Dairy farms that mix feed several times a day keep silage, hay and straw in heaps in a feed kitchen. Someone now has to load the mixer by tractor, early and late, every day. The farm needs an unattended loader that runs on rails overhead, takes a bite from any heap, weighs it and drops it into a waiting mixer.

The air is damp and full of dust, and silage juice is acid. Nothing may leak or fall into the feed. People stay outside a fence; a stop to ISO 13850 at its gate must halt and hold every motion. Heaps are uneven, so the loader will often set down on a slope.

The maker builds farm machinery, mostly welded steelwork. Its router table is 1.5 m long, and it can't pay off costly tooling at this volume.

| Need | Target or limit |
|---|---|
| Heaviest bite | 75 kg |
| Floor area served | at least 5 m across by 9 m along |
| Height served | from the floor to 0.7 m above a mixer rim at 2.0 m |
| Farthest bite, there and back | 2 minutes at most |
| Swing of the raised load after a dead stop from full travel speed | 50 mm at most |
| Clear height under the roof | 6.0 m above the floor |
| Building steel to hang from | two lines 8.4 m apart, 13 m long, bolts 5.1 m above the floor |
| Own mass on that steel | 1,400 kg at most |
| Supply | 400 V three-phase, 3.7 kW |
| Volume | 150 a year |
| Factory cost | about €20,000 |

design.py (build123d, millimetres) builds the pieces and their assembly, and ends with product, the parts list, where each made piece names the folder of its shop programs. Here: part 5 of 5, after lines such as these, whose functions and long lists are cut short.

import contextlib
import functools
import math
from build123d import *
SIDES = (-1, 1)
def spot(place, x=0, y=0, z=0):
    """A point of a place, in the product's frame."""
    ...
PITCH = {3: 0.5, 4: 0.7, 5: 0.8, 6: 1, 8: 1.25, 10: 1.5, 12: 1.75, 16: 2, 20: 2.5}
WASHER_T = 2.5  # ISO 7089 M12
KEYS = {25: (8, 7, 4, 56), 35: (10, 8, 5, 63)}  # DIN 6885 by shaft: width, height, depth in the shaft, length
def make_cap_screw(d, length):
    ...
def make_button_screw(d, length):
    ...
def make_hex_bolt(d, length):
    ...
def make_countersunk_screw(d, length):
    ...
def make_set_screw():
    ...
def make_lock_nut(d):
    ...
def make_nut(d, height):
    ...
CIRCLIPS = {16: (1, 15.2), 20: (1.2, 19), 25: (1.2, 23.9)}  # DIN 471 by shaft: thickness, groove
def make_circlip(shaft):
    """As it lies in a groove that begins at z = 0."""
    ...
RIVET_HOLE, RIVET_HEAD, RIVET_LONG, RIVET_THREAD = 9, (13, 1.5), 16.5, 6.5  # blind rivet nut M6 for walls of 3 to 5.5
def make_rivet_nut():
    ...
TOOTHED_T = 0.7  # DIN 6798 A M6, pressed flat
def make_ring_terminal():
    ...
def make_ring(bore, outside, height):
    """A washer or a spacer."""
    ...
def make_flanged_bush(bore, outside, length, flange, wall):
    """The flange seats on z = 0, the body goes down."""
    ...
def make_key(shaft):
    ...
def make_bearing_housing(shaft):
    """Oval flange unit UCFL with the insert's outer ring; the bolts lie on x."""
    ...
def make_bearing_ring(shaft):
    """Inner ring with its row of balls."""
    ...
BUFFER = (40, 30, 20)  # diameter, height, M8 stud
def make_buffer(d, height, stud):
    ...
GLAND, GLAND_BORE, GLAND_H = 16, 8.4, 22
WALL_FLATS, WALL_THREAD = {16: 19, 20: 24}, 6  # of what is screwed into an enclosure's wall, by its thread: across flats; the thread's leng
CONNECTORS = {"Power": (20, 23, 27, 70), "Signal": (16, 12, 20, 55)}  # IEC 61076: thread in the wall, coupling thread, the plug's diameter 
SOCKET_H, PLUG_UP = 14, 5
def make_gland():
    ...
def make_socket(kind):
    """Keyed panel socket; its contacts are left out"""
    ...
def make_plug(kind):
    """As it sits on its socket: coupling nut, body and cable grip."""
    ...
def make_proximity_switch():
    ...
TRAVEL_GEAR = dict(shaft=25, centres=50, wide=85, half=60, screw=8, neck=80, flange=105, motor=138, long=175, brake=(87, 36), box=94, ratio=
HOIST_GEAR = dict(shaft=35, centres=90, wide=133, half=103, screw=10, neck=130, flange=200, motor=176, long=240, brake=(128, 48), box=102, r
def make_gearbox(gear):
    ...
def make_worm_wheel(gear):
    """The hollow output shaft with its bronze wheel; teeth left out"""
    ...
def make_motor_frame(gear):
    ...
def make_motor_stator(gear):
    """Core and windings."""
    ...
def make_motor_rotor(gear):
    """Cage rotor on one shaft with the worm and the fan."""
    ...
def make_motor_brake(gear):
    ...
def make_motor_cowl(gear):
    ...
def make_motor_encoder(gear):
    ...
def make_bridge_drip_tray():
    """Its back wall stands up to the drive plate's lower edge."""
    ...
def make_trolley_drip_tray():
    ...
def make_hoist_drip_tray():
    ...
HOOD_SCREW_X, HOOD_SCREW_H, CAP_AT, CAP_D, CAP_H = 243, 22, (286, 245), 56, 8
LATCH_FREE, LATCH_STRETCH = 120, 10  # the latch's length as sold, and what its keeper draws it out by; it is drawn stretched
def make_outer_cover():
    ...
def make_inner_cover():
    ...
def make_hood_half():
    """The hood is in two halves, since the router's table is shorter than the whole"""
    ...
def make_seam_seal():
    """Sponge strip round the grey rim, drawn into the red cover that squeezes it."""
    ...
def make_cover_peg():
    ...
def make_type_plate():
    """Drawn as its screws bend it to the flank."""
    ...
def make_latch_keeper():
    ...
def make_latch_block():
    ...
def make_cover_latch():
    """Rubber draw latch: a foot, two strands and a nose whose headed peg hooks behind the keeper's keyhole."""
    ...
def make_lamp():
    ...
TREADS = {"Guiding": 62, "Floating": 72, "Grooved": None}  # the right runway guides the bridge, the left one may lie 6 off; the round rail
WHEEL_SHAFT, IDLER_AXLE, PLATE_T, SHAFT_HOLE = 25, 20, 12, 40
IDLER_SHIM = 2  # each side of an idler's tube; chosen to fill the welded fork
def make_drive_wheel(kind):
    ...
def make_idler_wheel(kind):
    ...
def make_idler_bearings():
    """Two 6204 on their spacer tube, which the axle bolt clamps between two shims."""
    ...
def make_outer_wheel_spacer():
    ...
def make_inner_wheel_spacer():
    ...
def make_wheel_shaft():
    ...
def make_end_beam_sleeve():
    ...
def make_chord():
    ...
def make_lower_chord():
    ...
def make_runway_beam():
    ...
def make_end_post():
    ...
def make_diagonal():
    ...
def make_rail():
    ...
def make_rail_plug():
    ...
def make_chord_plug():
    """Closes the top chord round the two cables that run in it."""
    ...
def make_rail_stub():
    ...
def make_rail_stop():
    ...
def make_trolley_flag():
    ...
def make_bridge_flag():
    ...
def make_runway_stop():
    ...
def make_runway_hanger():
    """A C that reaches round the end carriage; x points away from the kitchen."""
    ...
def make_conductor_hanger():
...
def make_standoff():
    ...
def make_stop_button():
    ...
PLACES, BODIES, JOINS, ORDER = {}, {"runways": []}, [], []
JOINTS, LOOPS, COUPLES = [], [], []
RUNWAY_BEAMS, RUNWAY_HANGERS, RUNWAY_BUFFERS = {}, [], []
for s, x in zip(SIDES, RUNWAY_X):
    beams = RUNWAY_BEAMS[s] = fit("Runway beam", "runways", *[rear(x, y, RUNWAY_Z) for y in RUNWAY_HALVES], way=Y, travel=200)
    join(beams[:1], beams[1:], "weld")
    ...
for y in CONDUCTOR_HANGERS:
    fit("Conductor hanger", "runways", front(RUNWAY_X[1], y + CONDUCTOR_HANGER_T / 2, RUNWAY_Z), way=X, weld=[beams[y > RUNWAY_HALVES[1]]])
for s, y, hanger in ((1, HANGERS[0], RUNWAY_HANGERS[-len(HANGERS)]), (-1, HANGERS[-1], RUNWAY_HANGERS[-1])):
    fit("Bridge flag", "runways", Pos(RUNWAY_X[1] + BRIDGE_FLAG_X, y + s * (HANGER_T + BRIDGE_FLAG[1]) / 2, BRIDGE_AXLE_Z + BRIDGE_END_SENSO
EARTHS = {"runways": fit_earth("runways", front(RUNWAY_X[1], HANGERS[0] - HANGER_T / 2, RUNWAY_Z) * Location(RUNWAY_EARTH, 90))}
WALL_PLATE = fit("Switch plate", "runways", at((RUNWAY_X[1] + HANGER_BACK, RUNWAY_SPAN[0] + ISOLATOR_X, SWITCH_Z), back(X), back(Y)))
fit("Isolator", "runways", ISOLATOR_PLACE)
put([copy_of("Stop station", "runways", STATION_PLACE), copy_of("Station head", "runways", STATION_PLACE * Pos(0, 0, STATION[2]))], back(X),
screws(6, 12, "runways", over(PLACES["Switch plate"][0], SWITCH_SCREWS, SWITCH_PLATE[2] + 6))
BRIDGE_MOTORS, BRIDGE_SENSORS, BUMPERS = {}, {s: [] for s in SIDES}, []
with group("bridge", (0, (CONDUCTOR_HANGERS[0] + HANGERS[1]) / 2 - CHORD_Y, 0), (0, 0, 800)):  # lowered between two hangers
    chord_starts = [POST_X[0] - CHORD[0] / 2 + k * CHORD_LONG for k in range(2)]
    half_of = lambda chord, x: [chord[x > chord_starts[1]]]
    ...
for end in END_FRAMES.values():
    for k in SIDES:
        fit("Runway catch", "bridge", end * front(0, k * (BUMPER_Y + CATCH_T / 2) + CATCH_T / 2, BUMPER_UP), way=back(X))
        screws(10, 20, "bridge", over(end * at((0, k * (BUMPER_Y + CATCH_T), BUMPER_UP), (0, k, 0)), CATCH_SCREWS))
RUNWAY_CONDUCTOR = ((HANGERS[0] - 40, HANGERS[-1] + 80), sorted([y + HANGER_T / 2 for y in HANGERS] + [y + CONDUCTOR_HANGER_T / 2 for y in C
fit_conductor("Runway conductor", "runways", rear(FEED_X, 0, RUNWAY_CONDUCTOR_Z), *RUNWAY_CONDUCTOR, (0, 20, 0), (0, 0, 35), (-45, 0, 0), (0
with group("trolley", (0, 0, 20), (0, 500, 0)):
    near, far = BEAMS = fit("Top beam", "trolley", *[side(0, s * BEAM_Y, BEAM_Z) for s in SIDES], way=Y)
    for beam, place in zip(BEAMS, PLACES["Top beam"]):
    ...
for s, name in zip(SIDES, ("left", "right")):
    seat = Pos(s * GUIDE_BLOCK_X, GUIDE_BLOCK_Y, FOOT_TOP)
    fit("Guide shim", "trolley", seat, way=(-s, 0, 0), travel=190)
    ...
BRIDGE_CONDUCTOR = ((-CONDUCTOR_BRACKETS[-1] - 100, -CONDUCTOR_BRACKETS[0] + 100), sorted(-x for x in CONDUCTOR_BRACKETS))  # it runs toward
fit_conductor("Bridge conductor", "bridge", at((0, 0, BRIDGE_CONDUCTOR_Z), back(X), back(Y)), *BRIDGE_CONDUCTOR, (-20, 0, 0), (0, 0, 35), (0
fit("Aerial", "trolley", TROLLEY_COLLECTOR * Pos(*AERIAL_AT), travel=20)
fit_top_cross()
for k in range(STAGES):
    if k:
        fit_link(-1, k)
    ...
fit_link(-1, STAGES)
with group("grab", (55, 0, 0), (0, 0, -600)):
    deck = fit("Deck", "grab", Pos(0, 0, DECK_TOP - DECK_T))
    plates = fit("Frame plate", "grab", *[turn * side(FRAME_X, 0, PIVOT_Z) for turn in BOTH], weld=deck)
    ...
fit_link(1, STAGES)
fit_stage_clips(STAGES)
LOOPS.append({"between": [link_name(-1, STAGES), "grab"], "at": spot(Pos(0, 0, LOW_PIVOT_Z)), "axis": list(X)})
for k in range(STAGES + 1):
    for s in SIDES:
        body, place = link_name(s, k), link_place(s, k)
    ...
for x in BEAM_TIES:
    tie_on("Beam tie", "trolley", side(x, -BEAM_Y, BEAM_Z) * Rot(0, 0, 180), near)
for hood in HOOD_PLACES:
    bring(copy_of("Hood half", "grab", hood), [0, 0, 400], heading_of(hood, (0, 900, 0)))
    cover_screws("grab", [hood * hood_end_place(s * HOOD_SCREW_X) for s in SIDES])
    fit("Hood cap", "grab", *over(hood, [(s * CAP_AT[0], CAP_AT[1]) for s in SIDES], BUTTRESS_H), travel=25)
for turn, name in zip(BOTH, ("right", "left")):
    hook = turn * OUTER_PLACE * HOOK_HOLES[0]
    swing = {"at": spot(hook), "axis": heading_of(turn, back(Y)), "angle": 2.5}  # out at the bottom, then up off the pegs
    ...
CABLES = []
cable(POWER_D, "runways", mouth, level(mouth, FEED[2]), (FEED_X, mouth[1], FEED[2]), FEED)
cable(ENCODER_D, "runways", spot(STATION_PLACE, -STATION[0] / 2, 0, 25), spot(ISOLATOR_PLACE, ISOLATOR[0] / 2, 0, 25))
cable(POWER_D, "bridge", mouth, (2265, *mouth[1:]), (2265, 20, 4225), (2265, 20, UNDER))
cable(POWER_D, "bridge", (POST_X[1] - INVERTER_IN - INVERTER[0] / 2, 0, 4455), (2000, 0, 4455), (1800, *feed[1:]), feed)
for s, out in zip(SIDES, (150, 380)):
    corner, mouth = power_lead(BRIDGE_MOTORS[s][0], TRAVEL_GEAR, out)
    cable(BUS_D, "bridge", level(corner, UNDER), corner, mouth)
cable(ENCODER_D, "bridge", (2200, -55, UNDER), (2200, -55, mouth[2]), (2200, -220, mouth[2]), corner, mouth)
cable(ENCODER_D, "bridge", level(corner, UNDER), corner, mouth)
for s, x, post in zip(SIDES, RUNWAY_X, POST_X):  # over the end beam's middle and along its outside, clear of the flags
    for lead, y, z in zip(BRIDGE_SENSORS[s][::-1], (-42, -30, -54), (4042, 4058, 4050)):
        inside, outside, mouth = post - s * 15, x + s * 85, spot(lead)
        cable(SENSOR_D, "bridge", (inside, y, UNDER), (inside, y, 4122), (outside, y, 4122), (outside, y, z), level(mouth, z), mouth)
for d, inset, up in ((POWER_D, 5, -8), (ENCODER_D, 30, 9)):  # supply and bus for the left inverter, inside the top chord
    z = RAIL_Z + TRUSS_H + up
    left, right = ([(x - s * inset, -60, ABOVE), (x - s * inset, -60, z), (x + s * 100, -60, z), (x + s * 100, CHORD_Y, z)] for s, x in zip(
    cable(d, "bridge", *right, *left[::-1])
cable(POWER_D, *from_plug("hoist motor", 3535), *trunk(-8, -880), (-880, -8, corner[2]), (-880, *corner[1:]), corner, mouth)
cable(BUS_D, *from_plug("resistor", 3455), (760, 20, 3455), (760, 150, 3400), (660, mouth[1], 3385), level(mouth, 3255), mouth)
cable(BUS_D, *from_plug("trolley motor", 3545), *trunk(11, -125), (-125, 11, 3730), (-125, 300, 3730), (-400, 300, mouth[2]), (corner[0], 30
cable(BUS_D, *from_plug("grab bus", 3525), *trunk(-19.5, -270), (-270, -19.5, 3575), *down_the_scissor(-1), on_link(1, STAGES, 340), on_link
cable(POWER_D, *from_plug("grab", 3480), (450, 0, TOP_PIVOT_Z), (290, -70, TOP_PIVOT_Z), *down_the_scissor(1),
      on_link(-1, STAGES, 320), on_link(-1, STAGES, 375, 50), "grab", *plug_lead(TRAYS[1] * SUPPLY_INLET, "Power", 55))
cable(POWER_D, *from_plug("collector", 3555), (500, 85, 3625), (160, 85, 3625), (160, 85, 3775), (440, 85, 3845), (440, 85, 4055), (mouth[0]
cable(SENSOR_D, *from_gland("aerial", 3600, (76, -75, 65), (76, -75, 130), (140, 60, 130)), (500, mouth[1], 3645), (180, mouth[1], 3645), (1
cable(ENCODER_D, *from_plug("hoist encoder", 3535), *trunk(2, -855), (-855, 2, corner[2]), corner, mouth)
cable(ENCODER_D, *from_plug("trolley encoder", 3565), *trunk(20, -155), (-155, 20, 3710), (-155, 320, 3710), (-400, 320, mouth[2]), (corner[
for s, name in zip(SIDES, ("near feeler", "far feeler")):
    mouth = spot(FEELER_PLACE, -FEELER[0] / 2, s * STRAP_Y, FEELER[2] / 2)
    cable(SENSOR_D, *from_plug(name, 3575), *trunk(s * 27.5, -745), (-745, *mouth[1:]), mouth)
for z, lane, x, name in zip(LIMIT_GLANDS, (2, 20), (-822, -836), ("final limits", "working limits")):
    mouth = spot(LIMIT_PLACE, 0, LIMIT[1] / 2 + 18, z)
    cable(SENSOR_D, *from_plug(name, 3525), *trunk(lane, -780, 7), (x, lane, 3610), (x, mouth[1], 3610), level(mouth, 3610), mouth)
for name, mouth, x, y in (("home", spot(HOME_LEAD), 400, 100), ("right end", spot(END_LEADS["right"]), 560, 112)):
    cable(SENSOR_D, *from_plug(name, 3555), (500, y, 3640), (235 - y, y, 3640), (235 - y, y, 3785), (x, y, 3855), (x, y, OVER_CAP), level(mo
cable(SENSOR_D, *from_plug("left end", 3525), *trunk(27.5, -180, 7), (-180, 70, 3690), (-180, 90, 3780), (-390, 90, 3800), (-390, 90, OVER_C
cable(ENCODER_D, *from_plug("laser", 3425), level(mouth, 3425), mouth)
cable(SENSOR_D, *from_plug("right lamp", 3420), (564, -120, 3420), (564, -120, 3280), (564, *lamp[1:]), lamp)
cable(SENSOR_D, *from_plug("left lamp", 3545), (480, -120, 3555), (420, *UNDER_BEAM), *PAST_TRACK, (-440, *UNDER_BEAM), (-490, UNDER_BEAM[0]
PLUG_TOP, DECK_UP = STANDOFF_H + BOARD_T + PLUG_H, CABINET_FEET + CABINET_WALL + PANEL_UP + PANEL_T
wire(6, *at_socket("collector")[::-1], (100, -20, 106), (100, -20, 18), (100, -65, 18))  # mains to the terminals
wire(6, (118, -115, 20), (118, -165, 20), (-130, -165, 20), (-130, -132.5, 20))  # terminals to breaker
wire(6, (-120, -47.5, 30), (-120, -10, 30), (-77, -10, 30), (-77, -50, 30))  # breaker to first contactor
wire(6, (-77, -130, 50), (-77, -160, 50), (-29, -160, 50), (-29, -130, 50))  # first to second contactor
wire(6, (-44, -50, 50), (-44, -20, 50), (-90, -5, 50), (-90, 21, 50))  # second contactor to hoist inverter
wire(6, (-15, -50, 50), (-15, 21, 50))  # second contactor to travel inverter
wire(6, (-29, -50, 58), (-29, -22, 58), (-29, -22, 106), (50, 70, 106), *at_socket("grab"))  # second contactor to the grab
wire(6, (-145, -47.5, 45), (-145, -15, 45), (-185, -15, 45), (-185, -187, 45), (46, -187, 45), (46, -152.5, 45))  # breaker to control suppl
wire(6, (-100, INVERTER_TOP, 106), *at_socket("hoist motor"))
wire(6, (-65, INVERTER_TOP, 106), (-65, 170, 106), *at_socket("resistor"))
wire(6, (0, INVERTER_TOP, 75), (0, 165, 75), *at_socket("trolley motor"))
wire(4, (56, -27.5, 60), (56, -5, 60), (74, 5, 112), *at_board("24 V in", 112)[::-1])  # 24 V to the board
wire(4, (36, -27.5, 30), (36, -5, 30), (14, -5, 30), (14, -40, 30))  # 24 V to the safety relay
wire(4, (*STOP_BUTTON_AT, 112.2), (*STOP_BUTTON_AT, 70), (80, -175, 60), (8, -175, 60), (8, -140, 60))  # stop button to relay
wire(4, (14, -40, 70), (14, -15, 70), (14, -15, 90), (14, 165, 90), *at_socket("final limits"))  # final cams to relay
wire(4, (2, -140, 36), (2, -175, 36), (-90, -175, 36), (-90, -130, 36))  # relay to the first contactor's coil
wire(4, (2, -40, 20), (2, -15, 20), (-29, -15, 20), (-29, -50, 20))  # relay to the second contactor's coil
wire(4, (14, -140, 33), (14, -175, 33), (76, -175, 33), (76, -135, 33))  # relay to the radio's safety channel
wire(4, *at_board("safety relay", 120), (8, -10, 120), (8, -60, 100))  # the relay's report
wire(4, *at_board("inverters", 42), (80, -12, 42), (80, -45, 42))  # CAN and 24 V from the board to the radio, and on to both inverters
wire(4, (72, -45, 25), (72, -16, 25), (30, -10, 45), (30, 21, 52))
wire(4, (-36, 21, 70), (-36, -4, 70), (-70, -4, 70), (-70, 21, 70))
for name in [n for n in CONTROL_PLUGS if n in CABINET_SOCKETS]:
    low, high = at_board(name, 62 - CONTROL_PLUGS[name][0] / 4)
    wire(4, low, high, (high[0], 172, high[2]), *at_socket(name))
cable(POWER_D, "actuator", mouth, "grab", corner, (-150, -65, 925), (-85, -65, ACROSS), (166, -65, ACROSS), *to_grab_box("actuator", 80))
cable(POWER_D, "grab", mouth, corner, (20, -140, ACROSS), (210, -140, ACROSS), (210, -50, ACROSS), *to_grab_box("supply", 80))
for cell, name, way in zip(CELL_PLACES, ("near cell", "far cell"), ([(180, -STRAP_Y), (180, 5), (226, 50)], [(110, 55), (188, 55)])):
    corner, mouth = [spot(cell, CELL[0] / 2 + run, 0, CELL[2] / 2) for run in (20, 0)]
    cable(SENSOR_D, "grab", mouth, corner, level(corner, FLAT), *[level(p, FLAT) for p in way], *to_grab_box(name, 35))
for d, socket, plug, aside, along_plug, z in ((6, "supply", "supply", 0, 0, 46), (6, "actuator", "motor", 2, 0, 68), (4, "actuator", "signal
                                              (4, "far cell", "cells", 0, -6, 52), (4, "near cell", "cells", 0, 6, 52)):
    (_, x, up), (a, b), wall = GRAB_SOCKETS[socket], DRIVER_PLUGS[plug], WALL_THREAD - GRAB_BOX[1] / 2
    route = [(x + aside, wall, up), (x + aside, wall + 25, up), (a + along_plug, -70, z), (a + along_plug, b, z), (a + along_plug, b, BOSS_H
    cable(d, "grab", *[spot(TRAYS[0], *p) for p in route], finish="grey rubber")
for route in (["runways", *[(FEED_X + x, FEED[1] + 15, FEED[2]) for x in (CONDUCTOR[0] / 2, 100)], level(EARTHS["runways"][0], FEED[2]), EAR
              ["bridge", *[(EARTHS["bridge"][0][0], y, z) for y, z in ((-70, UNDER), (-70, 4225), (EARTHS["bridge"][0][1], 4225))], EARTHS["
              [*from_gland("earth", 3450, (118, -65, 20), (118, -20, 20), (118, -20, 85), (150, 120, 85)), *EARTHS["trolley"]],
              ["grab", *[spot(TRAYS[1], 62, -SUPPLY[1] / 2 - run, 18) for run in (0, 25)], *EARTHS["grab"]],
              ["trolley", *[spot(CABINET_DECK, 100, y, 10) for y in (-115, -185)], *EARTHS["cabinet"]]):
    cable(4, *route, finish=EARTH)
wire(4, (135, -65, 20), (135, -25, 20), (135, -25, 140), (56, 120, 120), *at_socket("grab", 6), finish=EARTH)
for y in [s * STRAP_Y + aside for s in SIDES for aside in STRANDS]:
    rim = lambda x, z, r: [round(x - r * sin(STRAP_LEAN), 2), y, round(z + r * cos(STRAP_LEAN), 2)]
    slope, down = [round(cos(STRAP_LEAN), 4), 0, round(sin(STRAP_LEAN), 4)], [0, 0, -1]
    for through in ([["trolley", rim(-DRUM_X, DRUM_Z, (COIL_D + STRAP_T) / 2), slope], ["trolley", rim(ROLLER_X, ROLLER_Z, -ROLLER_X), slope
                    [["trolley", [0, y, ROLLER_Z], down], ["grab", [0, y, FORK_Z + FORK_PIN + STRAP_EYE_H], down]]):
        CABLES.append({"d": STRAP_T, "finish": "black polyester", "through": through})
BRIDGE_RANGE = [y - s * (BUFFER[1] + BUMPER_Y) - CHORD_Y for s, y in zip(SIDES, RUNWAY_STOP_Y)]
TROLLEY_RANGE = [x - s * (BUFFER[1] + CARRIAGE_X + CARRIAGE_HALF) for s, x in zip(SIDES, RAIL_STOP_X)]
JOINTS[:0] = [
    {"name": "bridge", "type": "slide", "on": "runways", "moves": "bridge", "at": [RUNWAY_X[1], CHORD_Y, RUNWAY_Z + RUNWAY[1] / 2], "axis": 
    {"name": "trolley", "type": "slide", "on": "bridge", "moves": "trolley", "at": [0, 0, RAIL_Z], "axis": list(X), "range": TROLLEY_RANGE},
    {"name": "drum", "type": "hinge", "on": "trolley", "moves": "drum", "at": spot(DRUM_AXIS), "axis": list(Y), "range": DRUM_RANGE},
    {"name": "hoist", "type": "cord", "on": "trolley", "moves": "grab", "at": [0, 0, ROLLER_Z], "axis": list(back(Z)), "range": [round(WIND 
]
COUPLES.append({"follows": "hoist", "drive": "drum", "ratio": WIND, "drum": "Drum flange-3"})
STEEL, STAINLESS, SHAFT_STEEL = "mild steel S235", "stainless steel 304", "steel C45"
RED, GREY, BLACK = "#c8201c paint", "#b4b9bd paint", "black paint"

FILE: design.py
MADE = {  # (material, finish): pieces
    (STEEL, RED): ["Runway beam", "Runway hanger", "Conductor hanger", "Bridge flag", "Runway stop", "End beam", "End beam sleeve", "Drive plate", "Idler plate", "Bumper plate", "Bridge drip tray", "Runway catch",
                   "Top beam", "Foot sleeve", "Beam sleeve", "Head plate"],
    (STAINLESS, RED): ["Top lug", "Track plate"],  # bare where the slide blocks run
    (STEEL, "zinc steel"): ["Lower chord", "Chord", "End post", "Diagonal", "Rail stub", "Rail", "Rail stop", "Trolley flag", "Conductor bracket", "Inverter plate", "Post flange", "Outer wheel spacer", "Inner wheel spacer",
                            "Lower guide boss", "Feeler plate", "Laser bracket", "Mounting panel", "Switch plate"],
    (STEEL, GREY): ["Foot plate", "Drive hook", "Idler hook", "Gusset", "Carriage cap", "Drive face", "Idler face", "Upper guide boss", "Mast", "Mast plate", "Side plate", "Side cheek", "Cabinet boss",
                    "Drum hub", "Drum flange", "Drum core", "Torque arm", "Torque spacer", "Trolley drip tray", "Hoist drip tray"],
    (SHAFT_STEEL, "blackened steel"): ["Scissor axle", "Track axle"],  # black-passivated zinc
    ("alloy steel 42CrMo4", "zinc steel"): ["Link stud"],
    (SHAFT_STEEL, "steel"): ["Wheel shaft", "Drum shaft"],
    ("aluminium 6061-T6", BLACK): ["Long link", "Short link", "Top link", "Link sleeve", "Axle spacer"],
    (STAINLESS, "stainless steel"): ["Roller axle", "Guide shim", "Cover peg", "Deck", "Deck rib", "Frame plate", "End bar", "Tray", "Low lug", "Ram lug", "Hood post", "Pivot shaft", "Shaft keeper", "Link lever", "Link rod", "Strap fork",
                                     "Latch keeper", "Latch block", "Cheek", "Link cheek", "Lever cheek", "Shell skin", "Back tube", "Shell web", "Hub tube", "Ram lever", "Pivot boss"],
    ("stainless steel 420", "stainless steel"): ["Cheek knife", "Lip"],
    ("ASA", "#d8231d plastic"): ["Outer cover", "Hood half"],
    ("ASA", "#9a9b9d plastic"): ["Inner cover"],
    ("acetal (POM)", "white plastic"): ["Strap roller"],
    ("acetal (POM)", "black plastic"): ["Slide block"],
    ("ABS", "black plastic"): ["Shell lid"],
    ("rubber EPDM", "black rubber"): ["Fold stop"],
    ("FR4", "green"): ["Driver board", "Control board"],
}


def thread(d, start, end, male=False, pitch=None):
    return {"male": male, "d": d, "pitch": pitch or PITCH[d], "from": list(start), "to": list(end)}


def stud(d, length, pitch=None):
    return [thread(d, (0, 0, 0), (0, 0, -length), True, pitch)]


def unit(name, material, finish, grams, threads=()):
    return {"bought": name, "material": material, "finish": finish, "grams": grams, **({"threads": list(threads)} if threads else {})}


def gearmotor(kind, name, grams):
    parts = (("gearbox", "aluminium", "#2f5f8f paint"), ("worm wheel", "bronze", "steel"), ("motor frame", "aluminium", "#2f5f8f paint"), ("stator", "steel", "copper"),
             ("rotor", "steel", "steel"), ("brake", "steel", "steel"), ("fan cowl", "steel", "#2f5f8f paint"), ("encoder", "aluminium", "black plastic"))
    return {f"{kind} {part}": unit(name, material, finish, g) for (part, material, finish), g in zip(parts, grams)}


ACTUATOR = "linear actuator with ball screw, motor 48 V 18 A, 14 kN, 200 stroke, 33 mm/s, IP66, with holding brake, Hall encoder and end switches"
POLES = {"Power": "4 poles of 630 V 28 A and 8 for signals", "Signal": "8 poles"}
CABINET_FLOOR = DECK_UP - PANEL_T
BOUGHT = {
    **gearmotor("Travel", "worm gearbox 050 30:1 with brake motor IEC 71 400 V 0.37 kW, spring brake 5 N m and encoder", (2600, 900, 2000, 3000, 1700, 1300, 200, 300)),
    **gearmotor("Hoist", "worm gearbox 090 40:1 with brake motor IEC 90 400 V 1.5 kW, spring brake 16 N m and encoder", (9400, 3600, 4000, 7200, 4100, 3100, 400, 300)),
    "Actuator housing": unit(ACTUATOR, "aluminium", "black paint", 4400), "Actuator motor": unit(ACTUATOR, "steel", "black paint", 3600), "Actuator rod": unit(ACTUATOR, "stainless steel", "stainless steel", 1500),
    **{f"{kind} {part}": unit(f"{'double-flanged' if tread else 'round-grooved'} wheel 125 x {tread or 61}, polyurethane tread on cast iron, {hub}", material, finish, grams)
       for kind, tread in TREADS.items()
       for part, hub, material, finish, grams in (("drive wheel", "bore 25 with keyway", "cast iron", "#b5722a plastic", 4300), ("idler wheel", "on two ball bearings 6204-2RS", "cast iron", "#b5722a plastic", 4000),
                                                  ("idler bearings", "on two ball bearings 6204-2RS", "bearing steel", "steel", 420))},
    **{f"Bearing {part} {d}": unit(f"oval flanged ball bearing unit UCFL20{d // 5}, shaft {d}, with grub screws", material, finish, g)
       for d, both in ((25, (500, 130)), (35, (950, 250))) for (part, material, finish), g in zip((("housing", "cast iron", "#2f5f8f paint"), ("ring", "bearing steel", "steel")), both)},
    **{f"Key {d}": unit(f"parallel key DIN 6885 A {w}x{h}x{long}", "steel C45", "steel", round(w * h * long * 0.0076)) for d, (w, h, _, long) in KEYS.items()},
    "Guide stud": unit("cam follower KR32 PP, needle bearing", "bearing steel", "steel", 48, [thread(GUIDE_STUD[0], (0, 0, -GUIDE_SEAT), (0, 0, -GUIDE_STUD[1]), True, GUIDE_PITCH)]),
    "Guide roller": unit("cam follower KR32 PP, needle bearing", "bearing steel", "steel", 55),
    "Buffer": unit("rubber buffer 40 x 30 with M8 stud", "rubber NR", "black rubber", 60, stud(8, BUFFER[2])),
    "Hood cap": unit("rubber buffer 56 x 8 with M8 stud", "rubber EPDM", "black rubber", 45, stud(8, BUFFER[2])),
    "Rail plug": unit("ribbed tube plug 60.3, polyethylene", "LDPE", "black plastic", 15),
    "Chord plug": unit("ribbed tube plug 70 x 70 with cable slot, polyethylene", "LDPE", "black plastic", 30),
    "Slot grommet": unit("oval rubber grommet 72 x 32 for a plate of 8", "rubber EPDM", "black rubber", 6),
    "Type plate": unit("blank type plate 85 x 165, anodised aluminium 0.8", "aluminium", "aluminium", 30),
    "Rivet nut": unit("blind rivet nut M6, flat head, sheet 3-5.5, stainless", "stainless steel", "stainless steel", 5, [thread(6, (0, 0, RIVET_THREAD - RIVET_LONG), (0, 0, -RIVET_LONG))]),
    "Ring terminal": unit("bare ring terminal (earth lug) 6 mm2, M6", "copper, tinned", "tin", 2),
    "Earth lock washer": unit("serrated lock washer DIN 6798 A M6, 11 x 0.7", "spring steel", "zinc steel", 0.4),
    "Cable saddle": unit("screw-on cable clamp with its tie, polyamide", "PA6", "black plastic", 6),
    **{name: unit("geared limit switch 10:1, two working and two final cams, settable, 24 V, IP65", material, finish, grams)
       for name, material, finish, grams in (("Limit switch", "PA6", "#d9b514 plastic", 380), ("Limit shaft", "stainless steel", "stainless steel", 70))},
    "Cabinet gasket": unit("flat gasket 2 mm for steel enclosure 400 x 460", "rubber EPDM", "black rubber", 30),
    "Grab box gasket": unit("flat gasket 2 mm for die-cast enclosure 124 x 280", "rubber EPDM", "black rubber", 15),
    **{name: unit("flanged composite bush {} x {} x {}, flange {}, steel-backed PTFE".format(*sizes), "steel", "steel", grams) for name, sizes, grams in (("Link bush", LINK_BUSH, 16), ("Lug bush", LUG_BUSH, 12))},
    "Pivot bush": unit("flanged plain bush 30 x 34 x 26, flange 42, plastic", "acetal (POM)", "black plastic", 9),
    **{f"Roller {ring} ring": {"bought": "BEARING 6005"} for ring in ("inner", "outer")},  # sealed, 2RS
    "Idler shim": unit("shim ring 20 x 28 x 2, steel, DIN 988", "steel", "steel", 5), "Axle shim": unit("shim washer 13 x 24 x 2.5, stainless", "stainless steel", "stainless steel", 6),
    "Limit stub": unit("stub shaft 12 x 40 with a flat, stainless", "stainless steel", "stainless steel", 33),
    "Limit coupling": unit("Oldham coupling 45 x 46, bores 12, for 3 of offset", "aluminium", "aluminium", 140, [thread(8, (-LIMIT_SHAFT / 2, 0, z), (-COUPLING[0] / 2, 0, z)) for z in COUPLING_SETS]),
    "Load cell": unit("S-type load cell 500 kg, M12, with amplifier 0.5 to 4.5 V, IP67", "stainless steel", "stainless steel", 550, [thread(12, (0, 0, z), (0, 0, z + way * CELL_TAP)) for z, way in ((0, 1), (CELL[2], -1))]),
    "Rod end": unit("rod end M16 male with hardened ball and PTFE liner", "bearing steel", "zinc steel", 210, [thread(16, (26, 0, 0), (EYE[4], 0, 0), True)]),
    "Ram pin": unit("shoulder screw ISO 7379 20 x 50, M16, stainless", "stainless steel", "stainless steel", 230, [thread(16, (0, 0, -RAM_PIN_LONG), (0, 0, -RAM_PIN_LONG - RAM_PIN_THREAD[1]), True)]),
    **{f"Circlip {d}": {**unit(f"external circlip DIN 471 {d} x {t}, stainless", "stainless spring steel 301", "stainless steel", round(d * t / 15, 1)), "flexible": True} for d, (t, _) in CIRCLIPS.items()},
    "Large washer": unit("large washer ISO7093 M6, 18 x 1.6", "steel", "zinc steel", 3),
    "Standoff": unit("hexagon standoff M3 x 12, male and female", "brass", "nickel", 2, [*stud(3, 6), thread(3, (0, 0, STANDOFF_H), (0, 0, STANDOFF_H - 8))]),
    "Gland": unit("cable gland M16 x 1.5, polyamide, IP68", "PA6", "grey plastic", 8, stud(GLAND, WALL_THREAD, 1.5)),
    **{f"{kind} {part}": unit(f"keyed {what} M{coupling}, {POLES[kind]}, IP67", "brass", "nickel", d * scale, [thread(coupling, (0, 0, PLUG_UP), (0, 0, SOCKET_H), part == "socket", 1), *more])
       for kind, (wall, coupling, d, _) in CONNECTORS.items() for part, what, scale, more in (("socket", "panel socket", 1, stud(wall, WALL_THREAD, 1.5)), ("plug", "cable plug", 3, []))},
    "Strap coil": unit("lifting strap 50 x 2, polyester webbing, 20 kN, its wound end", "fabric", "black fabric", 230),
    "Strap eye": unit("lifting strap 50 x 2, polyester webbing, 20 kN, its sewn eye", "fabric", "black fabric", 25),
    "Strap spacer": unit("spacer sleeve 8.2 x 12 x 54, stainless", "stainless steel", "stainless steel", 26),
    "Conduit": unit("corrugated conduit NW17, polyamide", "PA6", "#c9ccd0 plastic", 20),
    **{name: unit("cable tie 7.6 wide, polyamide", "PA6", "black plastic", 3) for name in ("Link tie", "Conduit tie", "Beam tie")},
    "Seam seal": unit("soft sponge rubber strip 8 x 6, self-adhesive", "foam", "black rubber", 40),
    "Cover latch": unit(f"rubber draw latch, {LATCH_FREE} free, for a stretch of {LATCH_STRETCH}", "rubber EPDM", "black rubber", 40),
    "Lamp": unit("LED warning lamp 150, red, 24 V 3 W", "PC", "#b81e1a plastic", 180),
    "Laser": unit("laser distance sensor 10 m, 24 V 2 W, IP67", "aluminium", "black plastic", 300),
    "Proximity switch": unit("inductive proximity switch 40 x 26 x 12, range 8, 24 V", "PBT", "black plastic", 30),
    "Feeler switch": unit("limit switch EN 50047 with sprung roller lever, 24 V", "PBT", "#d9b514 plastic", 90), "Feeler lever": unit("limit switch EN 50047 with sprung roller lever, 24 V", "steel", "zinc steel", 30),
    "Isolator": unit("lockable main switch with circuit breaker 400 V C16 and undervoltage release, 3 poles, IP65", "PC", "grey plastic", 550),
    **{name: unit("emergency stop station with two opening contacts, IP65", "PC", finish, grams) for name, finish, grams in (("Stop station", "#d9b514 plastic", 160), ("Station head", "red plastic", 30))},
    "Sliding hanger": unit("sliding hanger for enclosed conductor rail", "steel", "zinc steel", 150),
    "Aerial": unit("rod aerial 2.4 GHz with M12 stud, IP67", "PC", "black plastic", 45, stud(12, 10)),
    "Runway conductor": unit("enclosed conductor rail, 4 poles, 400 V 40 A, 11.5 m", "PVC", "grey plastic", 17000),
    "Bridge conductor": unit("enclosed conductor rail, 4 poles, 400 V 40 A, 6.1 m", "PVC", "grey plastic", 9000),
    "Collector": unit("current collector with sprung carbon brushes on a floating head, 4 poles, 400 V 25 A", "PA6", "black plastic", 450),
    "Bridge inverter": unit("inverter 400 V 0.4 kW, IP66, with position control, safe torque off, brake output and radio link with safety channel", "aluminium", "grey paint", 3800),
    "Hoist inverter": unit("inverter 400 V 1.5 kW with torque limit, brake chopper and brake output", "PC", "#3a3d42 plastic", 1700),
    "Travel inverter": unit("inverter 400 V 0.4 kW with brake output", "PC", "#3a3d42 plastic", 1000),
    "Brake resistor": unit("brake resistor 400 ohm 200 W in aluminium case", "aluminium", "aluminium", 520),
    "Breaker": unit("circuit breaker 400 V C10, 3 poles", "PA6", "white plastic", 350), "Contactor": unit("contactor 400 V 9 A, coil 24 V", "PA6", "grey plastic", 480),
    "Safety relay": unit("safety relay, two channels, 24 V", "PA6", "#d9b514 plastic", 200), "Control supply": unit("power supply 400 V to 24 V 5 A, for 35 mm rail", "aluminium", "aluminium", 650),
    "Radio link": unit("CAN radio link 2.4 GHz with safety channel, 24 V, for 35 mm rail", "PA6", "grey plastic", 130),
    "Terminal row": unit("row of ten terminal blocks 6 mm2, four of them earthed to the rail", "PA6", "grey plastic", 110), "Mounting rail": unit("mounting rail EN 60715, 35 x 7.5", "steel", "zinc steel", 120),
    "Stop button": unit("emergency stop button 22 mm with two opening contacts", "PA6", "red plastic", 70, stud(22, 18, 1)),
    "Button gasket": unit("flat gasket 22 x 29 x 1.5 for a push button", "rubber NBR", "black rubber", 1),
    "Button nut": unit("ring nut M22 x 1", "PA6", "black plastic", 3, [thread(22, (0, 0, 0), (0, 0, 8), pitch=1)]),
    "Grab supply": unit("sealed power supply 400 V to 48 V 20 A, IP67", "aluminium", "aluminium", 3900, [thread(CONNECTORS["Power"][0], spot(SUPPLY_INLET), spot(SUPPLY_INLET, z=-WALL_THREAD), pitch=1.5)]),
    "Cabinet": unit("steel enclosure 400 x 460 x 180, IP65, with lid", "steel", "#cfd1cc paint", 7500,
                    [thread(6, (*p, top), (*p, top - 13)) for points, top in (([*PANEL_SCREWS, CABINET_EARTH], CABINET_FLOOR), (CABINET_LID_SCREWS, CABINET[2])) for p in points]
                    + [thread(d, (x, CABINET[1] / 2, z), (x, CABINET[1] / 2 - 5, z), pitch=1.5) for d, x, z in CABINET_HOLES]),
    "Cabinet lid": unit("lid for steel enclosure 400 x 460", "steel", "#cfd1cc paint", 2500),
    "Grab box": unit("die-cast enclosure 124 x 280 x 80, IP66", "aluminium", "grey paint", 1100,
                     [thread(4, (*p, GRAB_BOX[2]), (*p, GRAB_BOX[2] - 14)) for p in GRAB_LID_SCREWS] + [thread(3, (*p, BOSS_H), (*p, BOSS_H - 9)) for p in driver_screws()]
                     + [thread(CONNECTORS[kind][0], (x, -GRAB_BOX[1] / 2, z), (x, GRAB_BOX_WALL - GRAB_BOX[1] / 2, z), pitch=1.5) for kind, x, z in GRAB_SOCKETS.values()]),
    "Grab box lid": unit("lid for die-cast enclosure 124 x 280", "aluminium", "grey paint", 380),
    "Set screw": {"bought": "ISO4026 M8x10"},
}
STANDARDS = {"Screw": "ISO4762", "Button screw": "ISO7380", "Hex bolt": "ISO4017", "Countersunk screw": "ISO10642", "Lock nut": "ISO7040", "Thin nut": "ISO4035", "Nut": "ISO4032", "Washer": "ISO7089", "Threaded rod": "ROD"}
PIECES = {name: {"folder": name.lower().replace(" ", "_"), "material": material, "finish": finish} for (material, finish), names in MADE.items() for name in names}
PIECES["Link rod"]["threads"] = [thread(16, (0, 0, s * ROD_LONG / 2), (0, 0, s * (ROD_LONG / 2 - ROD_TAP))) for s in SIDES]
for name in [n for n in PLACES if n not in PIECES]:
    PIECES[name] = BOUGHT.get(name) or {"bought": STANDARDS[name.rpartition(" ")[0]] + " " + name.split()[-1]}


def copies(name, piece):
    return [place * piece for place in PLACES[name]]


if __name__ == "__main__":
    assembly = Compound(children=[
        *copies("Runway beam", make_runway_beam()),  # Runway beam
        *copies("Runway hanger", make_runway_hanger()),  # Runway hanger
        *copies("Runway stop", make_runway_stop()),  # Runway stop
        *copies("Buffer", make_buffer(*BUFFER)),  # Buffer
        *copies("Conductor hanger", make_conductor_hanger()),  # Conductor hanger
        *copies("Bridge flag", make_bridge_flag()),  # Bridge flag
        *copies("Switch plate", make_switch_plate()),  # Switch plate
        *copies("Isolator", make_isolator()),  # Isolator
        *copies("Stop station", make_stop_station()),  # Stop station
        *copies("Station head", make_station_head()),  # Station head
        *copies("Ring terminal", make_ring_terminal()),  # Ring terminal
        *copies("Earth lock washer", make_ring(6.4, 11, TOOTHED_T)),  # Earth lock washer
        *copies("Lower chord", make_lower_chord()),  # Lower chord
        *copies("Chord", make_chord()),  # Chord
        *copies("End post", make_end_post()),  # End post
        *copies("Diagonal", make_diagonal()),  # Diagonal
        *copies("Rail stub", make_rail_stub()),  # Rail stub
        *copies("Rail", make_rail()),  # Rail
        *copies("Rail stop", make_rail_stop()),  # Rail stop
        *copies("Trolley flag", make_trolley_flag()),  # Trolley flag
        *copies("Rail plug", make_rail_plug()),  # Rail plug
        *copies("Chord plug", make_chord_plug()),  # Chord plug
        *copies("Conductor bracket", make_conductor_bracket()),  # Conductor bracket
        *copies("Inverter plate", make_inverter_plate()),  # Inverter plate
        *copies("Post flange", make_post_flange()),  # Post flange
        *copies("End beam", make_end_beam()),  # End beam
        *copies("End beam sleeve", make_end_beam_sleeve()),  # End beam sleeve
        *copies("Rivet nut", make_rivet_nut()),  # Rivet nut
        *copies("Drive plate", make_drive_plate()),  # Drive plate
        *copies("Bumper plate", make_bumper_plate()),  # Bumper plate
        *copies("Bridge drip tray", make_bridge_drip_tray()),  # Bridge drip tray
        *copies("Idler plate", make_idler_plate()),  # Idler plate
        *copies("Proximity switch", make_proximity_switch()),  # Proximity switch
        *copies("Floating idler wheel", make_idler_wheel("Floating")),  # Floating idler wheel
        *copies("Floating idler bearings", make_idler_bearings()),  # Floating idler bearings
        *copies("Idler shim", make_ring(IDLER_AXLE, 28, IDLER_SHIM)),  # Idler shim
        *copies("Floating drive wheel", make_drive_wheel("Floating")),  # Floating drive wheel
        *copies("Wheel shaft", make_wheel_shaft()),  # Wheel shaft
        *copies("Inner wheel spacer", make_inner_wheel_spacer()),  # Inner wheel spacer
        *copies("Key 25", make_key(25)),  # Key 25
        *copies("Outer wheel spacer", make_outer_wheel_spacer()),  # Outer wheel spacer
        *copies("Bearing housing 25", make_bearing_housing(25)),  # Bearing housing 25
        *copies("Bearing ring 25", make_bearing_ring(25)),  # Bearing ring 25
        *copies("Travel gearbox", make_gearbox(TRAVEL_GEAR)),  # Travel gearbox
        *copies("Travel worm wheel", make_worm_wheel(TRAVEL_GEAR)),  # Travel worm wheel
        *copies("Travel motor frame", make_motor_frame(TRAVEL_GEAR)),  # Travel motor frame
        *copies("Travel stator", make_motor_stator(TRAVEL_GEAR)),  # Travel stator
        *copies("Travel rotor", make_motor_rotor(TRAVEL_GEAR)),  # Travel rotor
        *copies("Travel brake", make_motor_brake(TRAVEL_GEAR)),  # Travel brake
        *copies("Travel fan cowl", make_motor_cowl(TRAVEL_GEAR)),  # Travel fan cowl
        *copies("Travel encoder", make_motor_encoder(TRAVEL_GEAR)),  # Travel encoder
        *copies("Guiding idler wheel", make_idler_wheel("Guiding")),  # Guiding idler wheel
        *copies("Guiding idler bearings", make_idler_bearings()),  # Guiding idler bearings
        *copies("Guiding drive wheel", make_drive_wheel("Guiding")),  # Guiding drive wheel
        *copies("Collector", make_collector()),  # Collector
        *copies("Bridge inverter", make_bridge_inverter()),  # Bridge inverter
        *copies("Runway catch", make_runway_catch()),  # Runway catch
        *copies("Runway conductor", make_conductor(*RUNWAY_CONDUCTOR)),  # Runway conductor
        *copies("Sliding hanger", make_sliding_hanger()),  # Sliding hanger
        *copies("Top beam", make_top_beam()),  # Top beam
        *copies("Foot sleeve", make_foot_sleeve()),  # Foot sleeve
        *copies("Beam sleeve", make_beam_sleeve()),  # Beam sleeve
        *copies("Head plate", make_head_plate()),  # Head plate
        *copies("Top lug", make_top_lug()),  # Top lug
        *copies("Track plate", make_track_plate()),  # Track plate
        *copies("Lug bush", make_flanged_bush(*LUG_BUSH)),  # Lug bush
        *copies("Slot grommet", make_slot_grommet()),  # Slot grommet
        *copies("Roller axle", make_roller_axle()),  # Roller axle
        *copies("Strap roller", make_strap_roller()),  # Strap roller
        *copies("Roller inner ring", make_ring(ROLLER_AXLE, ROLLER_RACE[0], ROLLER_BEARING)),  # Roller inner ring
        *copies("Roller outer ring", make_ring(ROLLER_RACE[1], ROLLER_SEAT, ROLLER_BEARING)),  # Roller outer ring
        *copies("Circlip 25", make_circlip(ROLLER_AXLE)),  # Circlip 25
        *copies("Axle shim", make_ring(13, 24, ROLLER_SHIM)),  # Axle shim
        *copies("Foot plate", make_foot_plate()),  # Foot plate
        *copies("Drive hook", make_drive_hook()),  # Drive hook
        *copies("Gusset", make_gusset()),  # Gusset
        *copies("Carriage cap", make_carriage_cap()),  # Carriage cap
        *copies("Drive face", make_drive_face()),  # Drive face
        *copies("Upper guide boss", make_upper_guide_boss()),  # Upper guide boss
        *copies("Cable saddle", make_cable_saddle()),  # Cable saddle
        *copies("Trolley drip tray", make_trolley_drip_tray()),  # Trolley drip tray
        *copies("Grooved drive wheel", make_drive_wheel("Grooved")),  # Grooved drive wheel
        *copies("Idler hook", make_idler_hook()),  # Idler hook
        *copies("Idler face", make_idler_face()),  # Idler face
        *copies("Grooved idler wheel", make_idler_wheel("Grooved")),  # Grooved idler wheel
        *copies("Grooved idler bearings", make_idler_bearings()),  # Grooved idler bearings
        *copies("Mast", make_mast()),  # Mast
        *copies("Mast plate", make_mast_plate()),  # Mast plate
        *copies("Aerial", make_aerial()),  # Aerial
        *copies("Side plate", make_side_plate()),  # Side plate
        *copies("Side cheek", make_side_cheek()),  # Side cheek
        *copies("Cabinet boss", make_cabinet_boss()),  # Cabinet boss
        *copies("Hoist drip tray", make_hoist_drip_tray()),  # Hoist drip tray
        *copies("Inner cover", make_inner_cover()),  # Inner cover
        *copies("Seam seal", make_seam_seal()),  # Seam seal
        *copies("Latch block", make_latch_block()),  # Latch block
        *copies("Type plate", make_type_plate()),  # Type plate
        *copies("Cover peg", make_cover_peg()),  # Cover peg
        *copies("Large washer", make_ring(6.4, 18, 1.6)),  # Large washer
        *copies("Lamp", make_lamp()),  # Lamp
        *copies("Drum shaft", make_drum_shaft()),  # Drum shaft
        *copies("Key 35", make_key(35)),  # Key 35
        *copies("Drum hub", make_drum_hub()),  # Drum hub
        *copies("Drum flange", make_drum_flange()),  # Drum flange
        *copies("Drum core", make_drum_core()),  # Drum core
        *copies("Strap spacer", make_ring(8.2, STRAP_PIN, STRAP_ROOM)),  # Strap spacer
        *copies("Strap coil", make_strap_coil()),  # Strap coil
        *copies("Set screw", make_set_screw()),  # Set screw
        *copies("Bearing housing 35", make_bearing_housing(35)),  # Bearing housing 35
        *copies("Bearing ring 35", make_bearing_ring(35)),  # Bearing ring 35
        *copies("Torque arm", make_torque_arm()),  # Torque arm
        *copies("Torque spacer", make_torque_spacer()),  # Torque spacer
        *copies("Hoist gearbox", make_gearbox(HOIST_GEAR)),  # Hoist gearbox
        *copies("Hoist worm wheel", make_worm_wheel(HOIST_GEAR)),  # Hoist worm wheel
        *copies("Hoist motor frame", make_motor_frame(HOIST_GEAR)),  # Hoist motor frame
        *copies("Hoist stator", make_motor_stator(HOIST_GEAR)),  # Hoist stator
        *copies("Hoist rotor", make_motor_rotor(HOIST_GEAR)),  # Hoist rotor
        *copies("Hoist brake", make_motor_brake(HOIST_GEAR)),  # Hoist brake
        *copies("Hoist fan cowl", make_motor_cowl(HOIST_GEAR)),  # Hoist fan cowl
        *copies("Hoist encoder", make_motor_encoder(HOIST_GEAR)),  # Hoist encoder
        *copies("Limit stub", make_limit_stub()),  # Limit stub
        *copies("Limit coupling", make_limit_coupling()),  # Limit coupling
        *copies("Limit switch", make_limit_switch()),  # Limit switch
        *copies("Limit shaft", make_limit_shaft()),  # Limit shaft
        *copies("Feeler plate", make_feeler_plate()),  # Feeler plate
        *copies("Feeler switch", make_feeler_switch()),  # Feeler switch
        *copies("Feeler lever", make_feeler_lever()),  # Feeler lever
        *copies("Laser bracket", make_laser_bracket()),  # Laser bracket
        *copies("Laser", make_laser()),  # Laser
        *copies("Brake resistor", make_brake_resistor()),  # Brake resistor
        *copies("Cabinet", make_cabinet()),  # Cabinet
        *copies("Gland", make_gland()),  # Gland
        *copies("Power socket", make_socket("Power")),  # Power socket
        *copies("Power plug", make_plug("Power")),  # Power plug
        *copies("Signal socket", make_socket("Signal")),  # Signal socket
        *copies("Signal plug", make_plug("Signal")),  # Signal plug
        *copies("Mounting panel", make_mounting_panel()),  # Mounting panel
        *copies("Hoist inverter", make_inverter(INVERTERS["Hoist inverter"][0])),  # Hoist inverter
        *copies("Travel inverter", make_inverter(INVERTERS["Travel inverter"][0])),  # Travel inverter
        *copies("Mounting rail", make_rail_35()),  # Mounting rail
        *copies("Breaker", make_switchgear(SWITCHGEAR["Breaker"][0])),  # Breaker
        *copies("Contactor", make_switchgear(SWITCHGEAR["Contactor"][0])),  # Contactor
        *copies("Safety relay", make_switchgear(SWITCHGEAR["Safety relay"][0])),  # Safety relay
        *copies("Control supply", make_switchgear(SWITCHGEAR["Control supply"][0])),  # Control supply
        *copies("Radio link", make_switchgear(SWITCHGEAR["Radio link"][0])),  # Radio link
        *copies("Terminal row", make_switchgear(SWITCHGEAR["Terminal row"][0])),  # Terminal row
        *copies("Standoff", make_standoff()),  # Standoff
        *copies("Control board", make_control_board()),  # Control board

        *copies("Cabinet gasket", make_gasket(CABINET, CABINET_LID_SCREWS, CABINET_STOP)),  # Cabinet gasket
        *copies("Cabinet lid", make_lid(CABINET, CABINET_WALL, CABINET_LID_SCREWS, 6, STOP_BUTTON_AT)),  # Cabinet lid
        *copies("Button gasket", make_ring(22, 29, BUTTON_GASKET[0])),  # Button gasket
        *copies("Stop button", make_stop_button()),  # Stop button
        *copies("Button nut", make_ring(22, 29, 8)),  # Button nut
        *copies("Guide shim", make_guide_shim()),  # Guide shim
        *copies("Lower guide boss", make_lower_guide_boss()),  # Lower guide boss
        *copies("Guide stud", make_guide_stud()),  # Guide stud
        *copies("Guide roller", make_guide_roller()),  # Guide roller
        *copies("Bridge conductor", make_conductor(*BRIDGE_CONDUCTOR)),  # Bridge conductor
        *copies("Scissor axle", make_scissor_axle()),  # Scissor axle
        *copies("Track axle", make_track_axle()),  # Track axle
        *copies("Slide block", make_slide_block()),  # Slide block
        *copies("Top link", make_top_link()),  # Top link
        *copies("Short link", make_short_link()),  # Short link
        *copies("Link sleeve", make_link_sleeve()),  # Link sleeve
        *copies("Link bush", make_flanged_bush(*LINK_BUSH)),  # Link bush
        *copies("Axle spacer", make_axle_spacer()),  # Axle spacer
        *copies("Fold stop", make_fold_stop()),  # Fold stop
        *copies("Circlip 20", make_circlip(AXLE_D)),  # Circlip 20
        *copies("Long link", make_long_link()),  # Long link
        *copies("Deck", make_deck()),  # Deck
        *copies("Frame plate", make_frame_plate()),  # Frame plate
        *copies("Deck rib", make_deck_rib()),  # Deck rib
        *copies("Low lug", make_low_lug()),  # Low lug
        *copies("End bar", make_end_bar()),  # End bar
        *copies("Tray", make_tray()),  # Tray
        *copies("Ram lug", make_ram_lug()),  # Ram lug
        *copies("Hood post", make_hood_post()),  # Hood post
        *copies("Cheek", make_cheek()),  # Cheek
        *copies("Shell skin", make_shell_skin()),  # Shell skin
        *copies("Back tube", make_back_tube()),  # Back tube
        *copies("Shell web", make_shell_web()),  # Shell web
        *copies("Hub tube", make_hub_tube()),  # Hub tube
        *copies("Ram lever", make_ram_lever()),  # Ram lever
        *copies("Link lever", make_link_lever()),  # Link lever
        *copies("Link cheek", make_link_cheek()),  # Link cheek
        *copies("Pivot boss", make_pivot_boss()),  # Pivot boss
        *copies("Pivot bush", make_flanged_bush(*PIVOT_BUSH)),  # Pivot bush
        *copies("Cheek knife", make_cheek_knife()),  # Cheek knife
        *copies("Lip", make_lip()),  # Lip
        *copies("Shell lid", make_shell_lid()),  # Shell lid
        *copies("Lever cheek", make_lever_cheek()),  # Lever cheek
        *copies("Pivot shaft", make_pivot_shaft()),  # Pivot shaft
        *copies("Shaft keeper", make_shaft_keeper()),  # Shaft keeper
        *copies("Link stud", make_link_stud()),  # Link stud
        *copies("Link rod", make_link_rod()),  # Link rod
        *copies("Rod end", make_rod_end()),  # Rod end
        *copies("Circlip 16", make_circlip(EYE[0])),  # Circlip 16
        *copies("Actuator housing", make_actuator_housing()),  # Actuator housing
        *copies("Actuator motor", make_actuator_motor()),  # Actuator motor
        *copies("Actuator rod", make_actuator_rod()),  # Actuator rod
        *copies("Ram pin", make_ram_pin()),  # Ram pin
        *copies("Grab box", make_grab_box()),  # Grab box
        *copies("Driver board", make_driver_board()),  # Driver board
        *copies("Grab box gasket", make_gasket(GRAB_BOX, GRAB_LID_SCREWS, GRAB_BOX_STOP)),  # Grab box gasket
        *copies("Grab box lid", make_lid(GRAB_BOX, GRAB_BOX_LID, GRAB_LID_SCREWS, 4)),  # Grab box lid
        *copies("Grab supply", make_grab_supply()),  # Grab supply
        *copies("Load cell", make_load_cell()),  # Load cell
        *copies("Threaded rod M12x80", make_threaded_rod()),  # Threaded rod M12x80
        *copies("Strap fork", make_strap_fork()),  # Strap fork
        *copies("Strap eye", make_strap_eye()),  # Strap eye
        *copies("Link tie", make_tie(*LINK[:2], POWER_D + 0.2)),  # Link tie
        *copies("Conduit", make_conduit()),  # Conduit
        *copies("Conduit tie", make_tie(*LINK[:2], CONDUIT_D)),  # Conduit tie
        *copies("Beam tie", make_tie(*BEAM[:2], SENSOR_D + 0.2, 10 - BEAM[0] / 2)),  # Beam tie
        *copies("Hood half", make_hood_half()),  # Hood half
        *copies("Hood cap", make_buffer(CAP_D, CAP_H, BUFFER[2])),  # Hood cap
        *copies("Outer cover", make_outer_cover()),  # Outer cover
        *copies("Latch keeper", make_latch_keeper()),  # Latch keeper
        *copies("Cover latch", make_cover_latch()),  # Cover latch
        *copies("Button screw M5x12", make_button_screw(5, 12)),  # Button screw M5x12
        *copies("Button screw M5x16", make_button_screw(5, 16)),  # Button screw M5x16
        *copies("Button screw M5x20", make_button_screw(5, 20)),  # Button screw M5x20
        *copies("Button screw M6x25", make_button_screw(6, 25)),  # Button screw M6x25
        *copies("Countersunk screw M6x20", make_countersunk_screw(6, 20)),  # Countersunk screw M6x20
        *copies("Countersunk screw M10x25", make_countersunk_screw(10, 25)),  # Countersunk screw M10x25
        *copies("Hex bolt M12x20", make_hex_bolt(12, 20)),  # Hex bolt M12x20
        *copies("Lock nut M5", make_lock_nut(5)),  # Lock nut M5
        *copies("Lock nut M6", make_lock_nut(6)),  # Lock nut M6
        *copies("Lock nut M8", make_lock_nut(8)),  # Lock nut M8
        *copies("Lock nut M10", make_lock_nut(10)),  # Lock nut M10
        *copies("Lock nut M12", make_lock_nut(12)),  # Lock nut M12
        *copies("Lock nut M16", make_lock_nut(16)),  # Lock nut M16
        *copies("Lock nut M20", make_lock_nut(20)),  # Lock nut M20
        *copies("Nut M12", make_nut(12, 10.8)),  # Nut M12
        *copies("Screw M3x8", make_cap_screw(3, 8)),  # Screw M3x8
        *copies("Screw M4x6", make_cap_screw(4, 6)),  # Screw M4x6
        *copies("Screw M4x8", make_cap_screw(4, 8)),  # Screw M4x8
        *copies("Screw M4x12", make_cap_screw(4, 12)),  # Screw M4x12
        *copies("Screw M4x20", make_cap_screw(4, 20)),  # Screw M4x20
        *copies("Screw M4x35", make_cap_screw(4, 35)),  # Screw M4x35
        *copies("Screw M5x10", make_cap_screw(5, 10)),  # Screw M5x10
        *copies("Screw M5x50", make_cap_screw(5, 50)),  # Screw M5x50
        *copies("Screw M6x10", make_cap_screw(6, 10)),  # Screw M6x10
        *copies("Screw M6x12", make_cap_screw(6, 12)),  # Screw M6x12
        *copies("Screw M6x25", make_cap_screw(6, 25)),  # Screw M6x25
        *copies("Screw M6x30", make_cap_screw(6, 30)),  # Screw M6x30
        *copies("Screw M8x16", make_cap_screw(8, 16)),  # Screw M8x16
        *copies("Screw M8x25", make_cap_screw(8, 25)),  # Screw M8x25
        *copies("Screw M8x80", make_cap_screw(8, 80)),  # Screw M8x80
        *copies("Screw M8x120", make_cap_screw(8, 120)),  # Screw M8x120
        *copies("Screw M10x20", make_cap_screw(10, 20)),  # Screw M10x20
        *copies("Screw M10x35", make_cap_screw(10, 35)),  # Screw M10x35
        *copies("Screw M10x170", make_cap_screw(10, 170)),  # Screw M10x170
        *copies("Screw M12x30", make_cap_screw(12, 30)),  # Screw M12x30
        *copies("Screw M12x45", make_cap_screw(12, 45)),  # Screw M12x45
        *copies("Screw M12x55", make_cap_screw(12, 55)),  # Screw M12x55
        *copies("Screw M12x80", make_cap_screw(12, 80)),  # Screw M12x80
        *copies("Screw M12x90", make_cap_screw(12, 90)),  # Screw M12x90
        *copies("Screw M12x110", make_cap_screw(12, 110)),  # Screw M12x110
        *copies("Screw M12x130", make_cap_screw(12, 130)),  # Screw M12x130
        *copies("Screw M20x160", make_cap_screw(20, 160)),  # Screw M20x160
        *copies("Thin nut M16", make_nut(16, 8)),  # Thin nut M16
        *copies("Washer M12", make_ring(13, 24, WASHER_T)),  # Washer M12
    ])

    product = {
        "name": "Overhead feed grabber",
        "yearly": 150,
        "pieces": PIECES,
        "bodies": BODIES,
        "joins": JOINS,
        "joints": JOINTS,
        "loops": LOOPS,
        "couples": COUPLES,
        "stops": [{"joint": "bridge", "at": end, "between": [bumper, buffer]} for end, bumper, buffer in zip(BRIDGE_RANGE, BUMPERS[2:], RUNWAY_BUFFERS[2:])]
                 + [{"joint": "trolley", "at": end, "between": [f"Carriage cap-{k}", buffer]} for end, k, buffer in zip(TROLLEY_RANGE, (1, 2), RAIL_BUFFERS)],
        "drives": [
            {"joint": "bridge", "by": BRIDGE_MOTORS[1][1], "rated": 1700, "peak": 2550, "speed": 300, "brake": True},  # two of 54 N m on wheels of 125; one is named
            {"joint": "trolley", "by": TROLLEY_MOTOR[1], "rated": 850, "peak": 1275, "speed": 300, "brake": True},
            {"joint": "drum", "by": HOIST_MOTOR[1], "rated": 306, "peak": 459, "speed": 210, "brake": True},  # 10.2 N m x 40 x 0.75; 215 to 270 mm/s on the straps
            {"joint": "far shell", "by": [RAM_PARTS[0], RAM_PARTS[2]], "rated": 2200, "peak": 2280, "speed": 10.5, "brake": True},  # 14 kN on 163; the link shares it with the near shell
        ],
        "tools": [{"on": "Deck-1", "at": [0, 0, PIVOT_Z - 300], "payload_kg": 75}],
        "carries": [{"on": ["Shell skin-1", "Shell skin-2"], "newtons": 740}],
        # Supply rails
        #   400 V 3~ 10 A and earth: main switch with its breaker, runway conductor, collector, both bridge inverters, bridge conductor, collector, cabinet terminals, breaker.
        #   Behind the breaker: the control supply, and two contactors in series for the hoist inverter, the travel inverter and the scissor's power cable.
        #   24 V 5 A: control supply in the cabinet, for the control board, safety relay, contactor coils, radio, switches, encoders, laser and lamps.
        #   48 V 20 A: sealed supply under the hood, at the end of the scissor's power cable.
        # Drivers and inputs
        #   Bridge motors (2 x 1.1 A), their brakes, encoders and switches: an inverter each, by 7-core 1.5 mm2 and sensor cables. The left one follows the right one's position by a bus in the top chord,
        #     and each hanger's mark squares them. The two end switches slow and stop the bridge, and give it its zero.
        #   Trolley motor (1.1 A) and brake: travel inverter. Hoist motor (3.4 A), brake and resistor: hoist inverter. Both by 7-core 1.5 mm2 between the beams.
        #   Trolley and hoist encoders, home, end and slack switches, both working cams of the limit switch, laser, lamps: control board.
        #   Both final cams and the service stop button, on two channels: safety relay, which opens both contactors and the radio's safety channel; without that signal the bridge inverters cut their torque.
        #   The stop station by the gate trips the main switch, and all brakes fall in. The kitchen's fence, whose gate switches lie in the same loop, is left out
        #   Actuator (18 A), its brake, Hall encoder and end switches: driver board, 2 x 4 mm2 with signal cores; commands by the scissor's bus cable.
        #   Load cells: driver board. They weigh the bite, and stop the hoist at 125% of its rated pull.
        "cables": CABLES,
        "order": ORDER,
        "show": [
            {"move": {"far shell": OPEN}, "seconds": 1.2},
            {"move": {"drum": -1600}, "seconds": 1.8},
            {"move": {"trolley": -1500, "bridge": 1200}, "seconds": 1.8},
            {"move": {"far shell": 0}, "seconds": 1.2},
        ],
        "stands": False,
        "digs": [name for body in ("near shell", "far shell") for name in BODIES[body]],
        "mounted": RUNWAY_HANGERS + WALL_PLATE,
        "spec": {"grams": 1160000, "volts": 400, "watts": 3700},
    }
